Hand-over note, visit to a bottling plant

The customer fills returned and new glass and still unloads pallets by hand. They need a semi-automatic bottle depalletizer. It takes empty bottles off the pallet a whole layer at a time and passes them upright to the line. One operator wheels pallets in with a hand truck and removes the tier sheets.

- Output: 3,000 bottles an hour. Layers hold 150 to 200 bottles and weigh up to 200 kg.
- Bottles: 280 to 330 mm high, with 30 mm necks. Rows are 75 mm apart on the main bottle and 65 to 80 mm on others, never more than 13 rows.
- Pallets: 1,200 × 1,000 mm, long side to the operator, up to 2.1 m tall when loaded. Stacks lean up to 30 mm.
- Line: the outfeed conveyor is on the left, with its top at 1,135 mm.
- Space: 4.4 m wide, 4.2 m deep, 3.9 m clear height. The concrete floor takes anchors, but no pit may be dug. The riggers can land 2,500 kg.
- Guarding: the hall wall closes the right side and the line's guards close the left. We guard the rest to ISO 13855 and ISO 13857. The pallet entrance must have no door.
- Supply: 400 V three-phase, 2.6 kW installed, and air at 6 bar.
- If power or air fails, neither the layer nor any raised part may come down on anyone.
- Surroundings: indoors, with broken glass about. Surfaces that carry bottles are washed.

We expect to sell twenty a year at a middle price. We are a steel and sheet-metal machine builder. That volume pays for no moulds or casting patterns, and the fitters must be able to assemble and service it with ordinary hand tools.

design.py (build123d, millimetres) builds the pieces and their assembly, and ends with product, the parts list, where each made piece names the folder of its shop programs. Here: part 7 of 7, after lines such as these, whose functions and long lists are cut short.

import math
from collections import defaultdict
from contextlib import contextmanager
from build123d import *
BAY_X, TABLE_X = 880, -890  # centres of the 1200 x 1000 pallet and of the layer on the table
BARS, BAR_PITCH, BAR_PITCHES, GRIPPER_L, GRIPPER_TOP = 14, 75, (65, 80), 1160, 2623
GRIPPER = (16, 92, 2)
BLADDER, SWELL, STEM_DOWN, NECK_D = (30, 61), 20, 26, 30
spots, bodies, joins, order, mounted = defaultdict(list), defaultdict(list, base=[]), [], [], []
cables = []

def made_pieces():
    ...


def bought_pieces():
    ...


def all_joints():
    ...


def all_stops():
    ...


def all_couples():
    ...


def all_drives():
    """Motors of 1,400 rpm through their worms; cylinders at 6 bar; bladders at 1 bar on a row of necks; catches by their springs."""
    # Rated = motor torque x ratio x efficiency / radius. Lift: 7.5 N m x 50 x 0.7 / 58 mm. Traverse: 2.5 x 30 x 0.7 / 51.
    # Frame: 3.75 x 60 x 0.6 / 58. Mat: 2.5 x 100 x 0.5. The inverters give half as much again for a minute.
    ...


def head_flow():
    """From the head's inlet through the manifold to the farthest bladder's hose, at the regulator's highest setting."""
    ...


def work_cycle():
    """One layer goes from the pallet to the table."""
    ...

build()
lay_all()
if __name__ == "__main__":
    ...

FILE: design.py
    # Supply: 400 V three-phase with earth, 8 A, by the gland to main switch, breaker, two contactors in series and four inverters.
    # 24 V 5 A from the power supply feeds PLC, safety relay, cabinet fan, screen, tower, valves and sensors. Air: 6 bar, through the service unit.
    # The earth core goes by the main switch's through terminal to the cabinet's stud.
    # Wires go from there to the door and the earth bar, and on to the portal and the table; each motor cable has its own earth core.
    # Inverter 1, with the braking resistor: lift motor, 2.7 A, and its brake by a 4G1.5 + 2 x 0.75 cable up the duct; its encoder by a screened cable beside it.
    # Inverter 2: frame motor, 1.5 A, brake and encoder, by two cables up the duct, through spine and hood.
    # Inverter 3: traverse motor, 1.1 A, brake and encoder, by two cables through the hanging carrier and along the beam.
    # Inverter 4: table motor, 1.1 A, by a cable along the floor. Each motor's fan is on its own shaft.
    # PLC, directly: the screen with its nine controls, and the lower lift switch.
    # PLC, by the top box: upper lift switch, both frame switches, tower, reset button, curtain sender, and the slide's box.
    # PLC, by the slide's box: centring valve, eight reed switches.
    # PLC, by the beam's box: both traverse switches, both catches' switches, and the arm's box through the tray's carrier.
    # PLC, by the arm's box: grip valve, pressure switch.
    # Safety relay, two channels each: stop button by its own cable; gate switch and curtain receiver by the conduit;
    # the three chain switches by cores of their own through the slide's and the beam's box.
    # It feeds each contactor's coil by a lead of its own, and reads their mirror contacts back in one loop before it resets.
    # By the terminal block it takes the torque off the inverters and opens the brake relays; by the wall's gland it feeds the dump valve.
    # That valve vents the centring cylinders and the three catches, whose bolts then shoot. A check valve keeps the bladders full.
    product = {
        "name": "Bottle depalletizer",
        "yearly": 20,
        "pieces": made_pieces() | bought_pieces(),
        "bodies": dict(bodies),
        "joins": joins,
        "joints": all_joints(),
        "stops": all_stops(),
        "couples": all_couples(),
        "drives": all_drives(),
        "tools": [{"on": "Bar rack-1", "at": [TABLE_X, 0, GRIPPER_TOP - GRIPPER[1] - BLADDER[1]], "payload_kg": 200}],
        "carries": [{"on": [f"Gripper bar-{k}" for k in range(1, BARS - 1)] + ["Outer gripper bar-1", "Outer gripper bar-2"], "newtons": 2000}],
        "cables": cables,
        "order": order,
        "show": work_cycle(),
        "stands": False,
        "mounted": mounted,  # the feet have holes for M16 and M10 anchors, which the installer sets in the concrete
        "spec": {"grams": 2_100_000,
                 "volts": 400, "watts": 2600, "flows": [head_flow()]},
    }
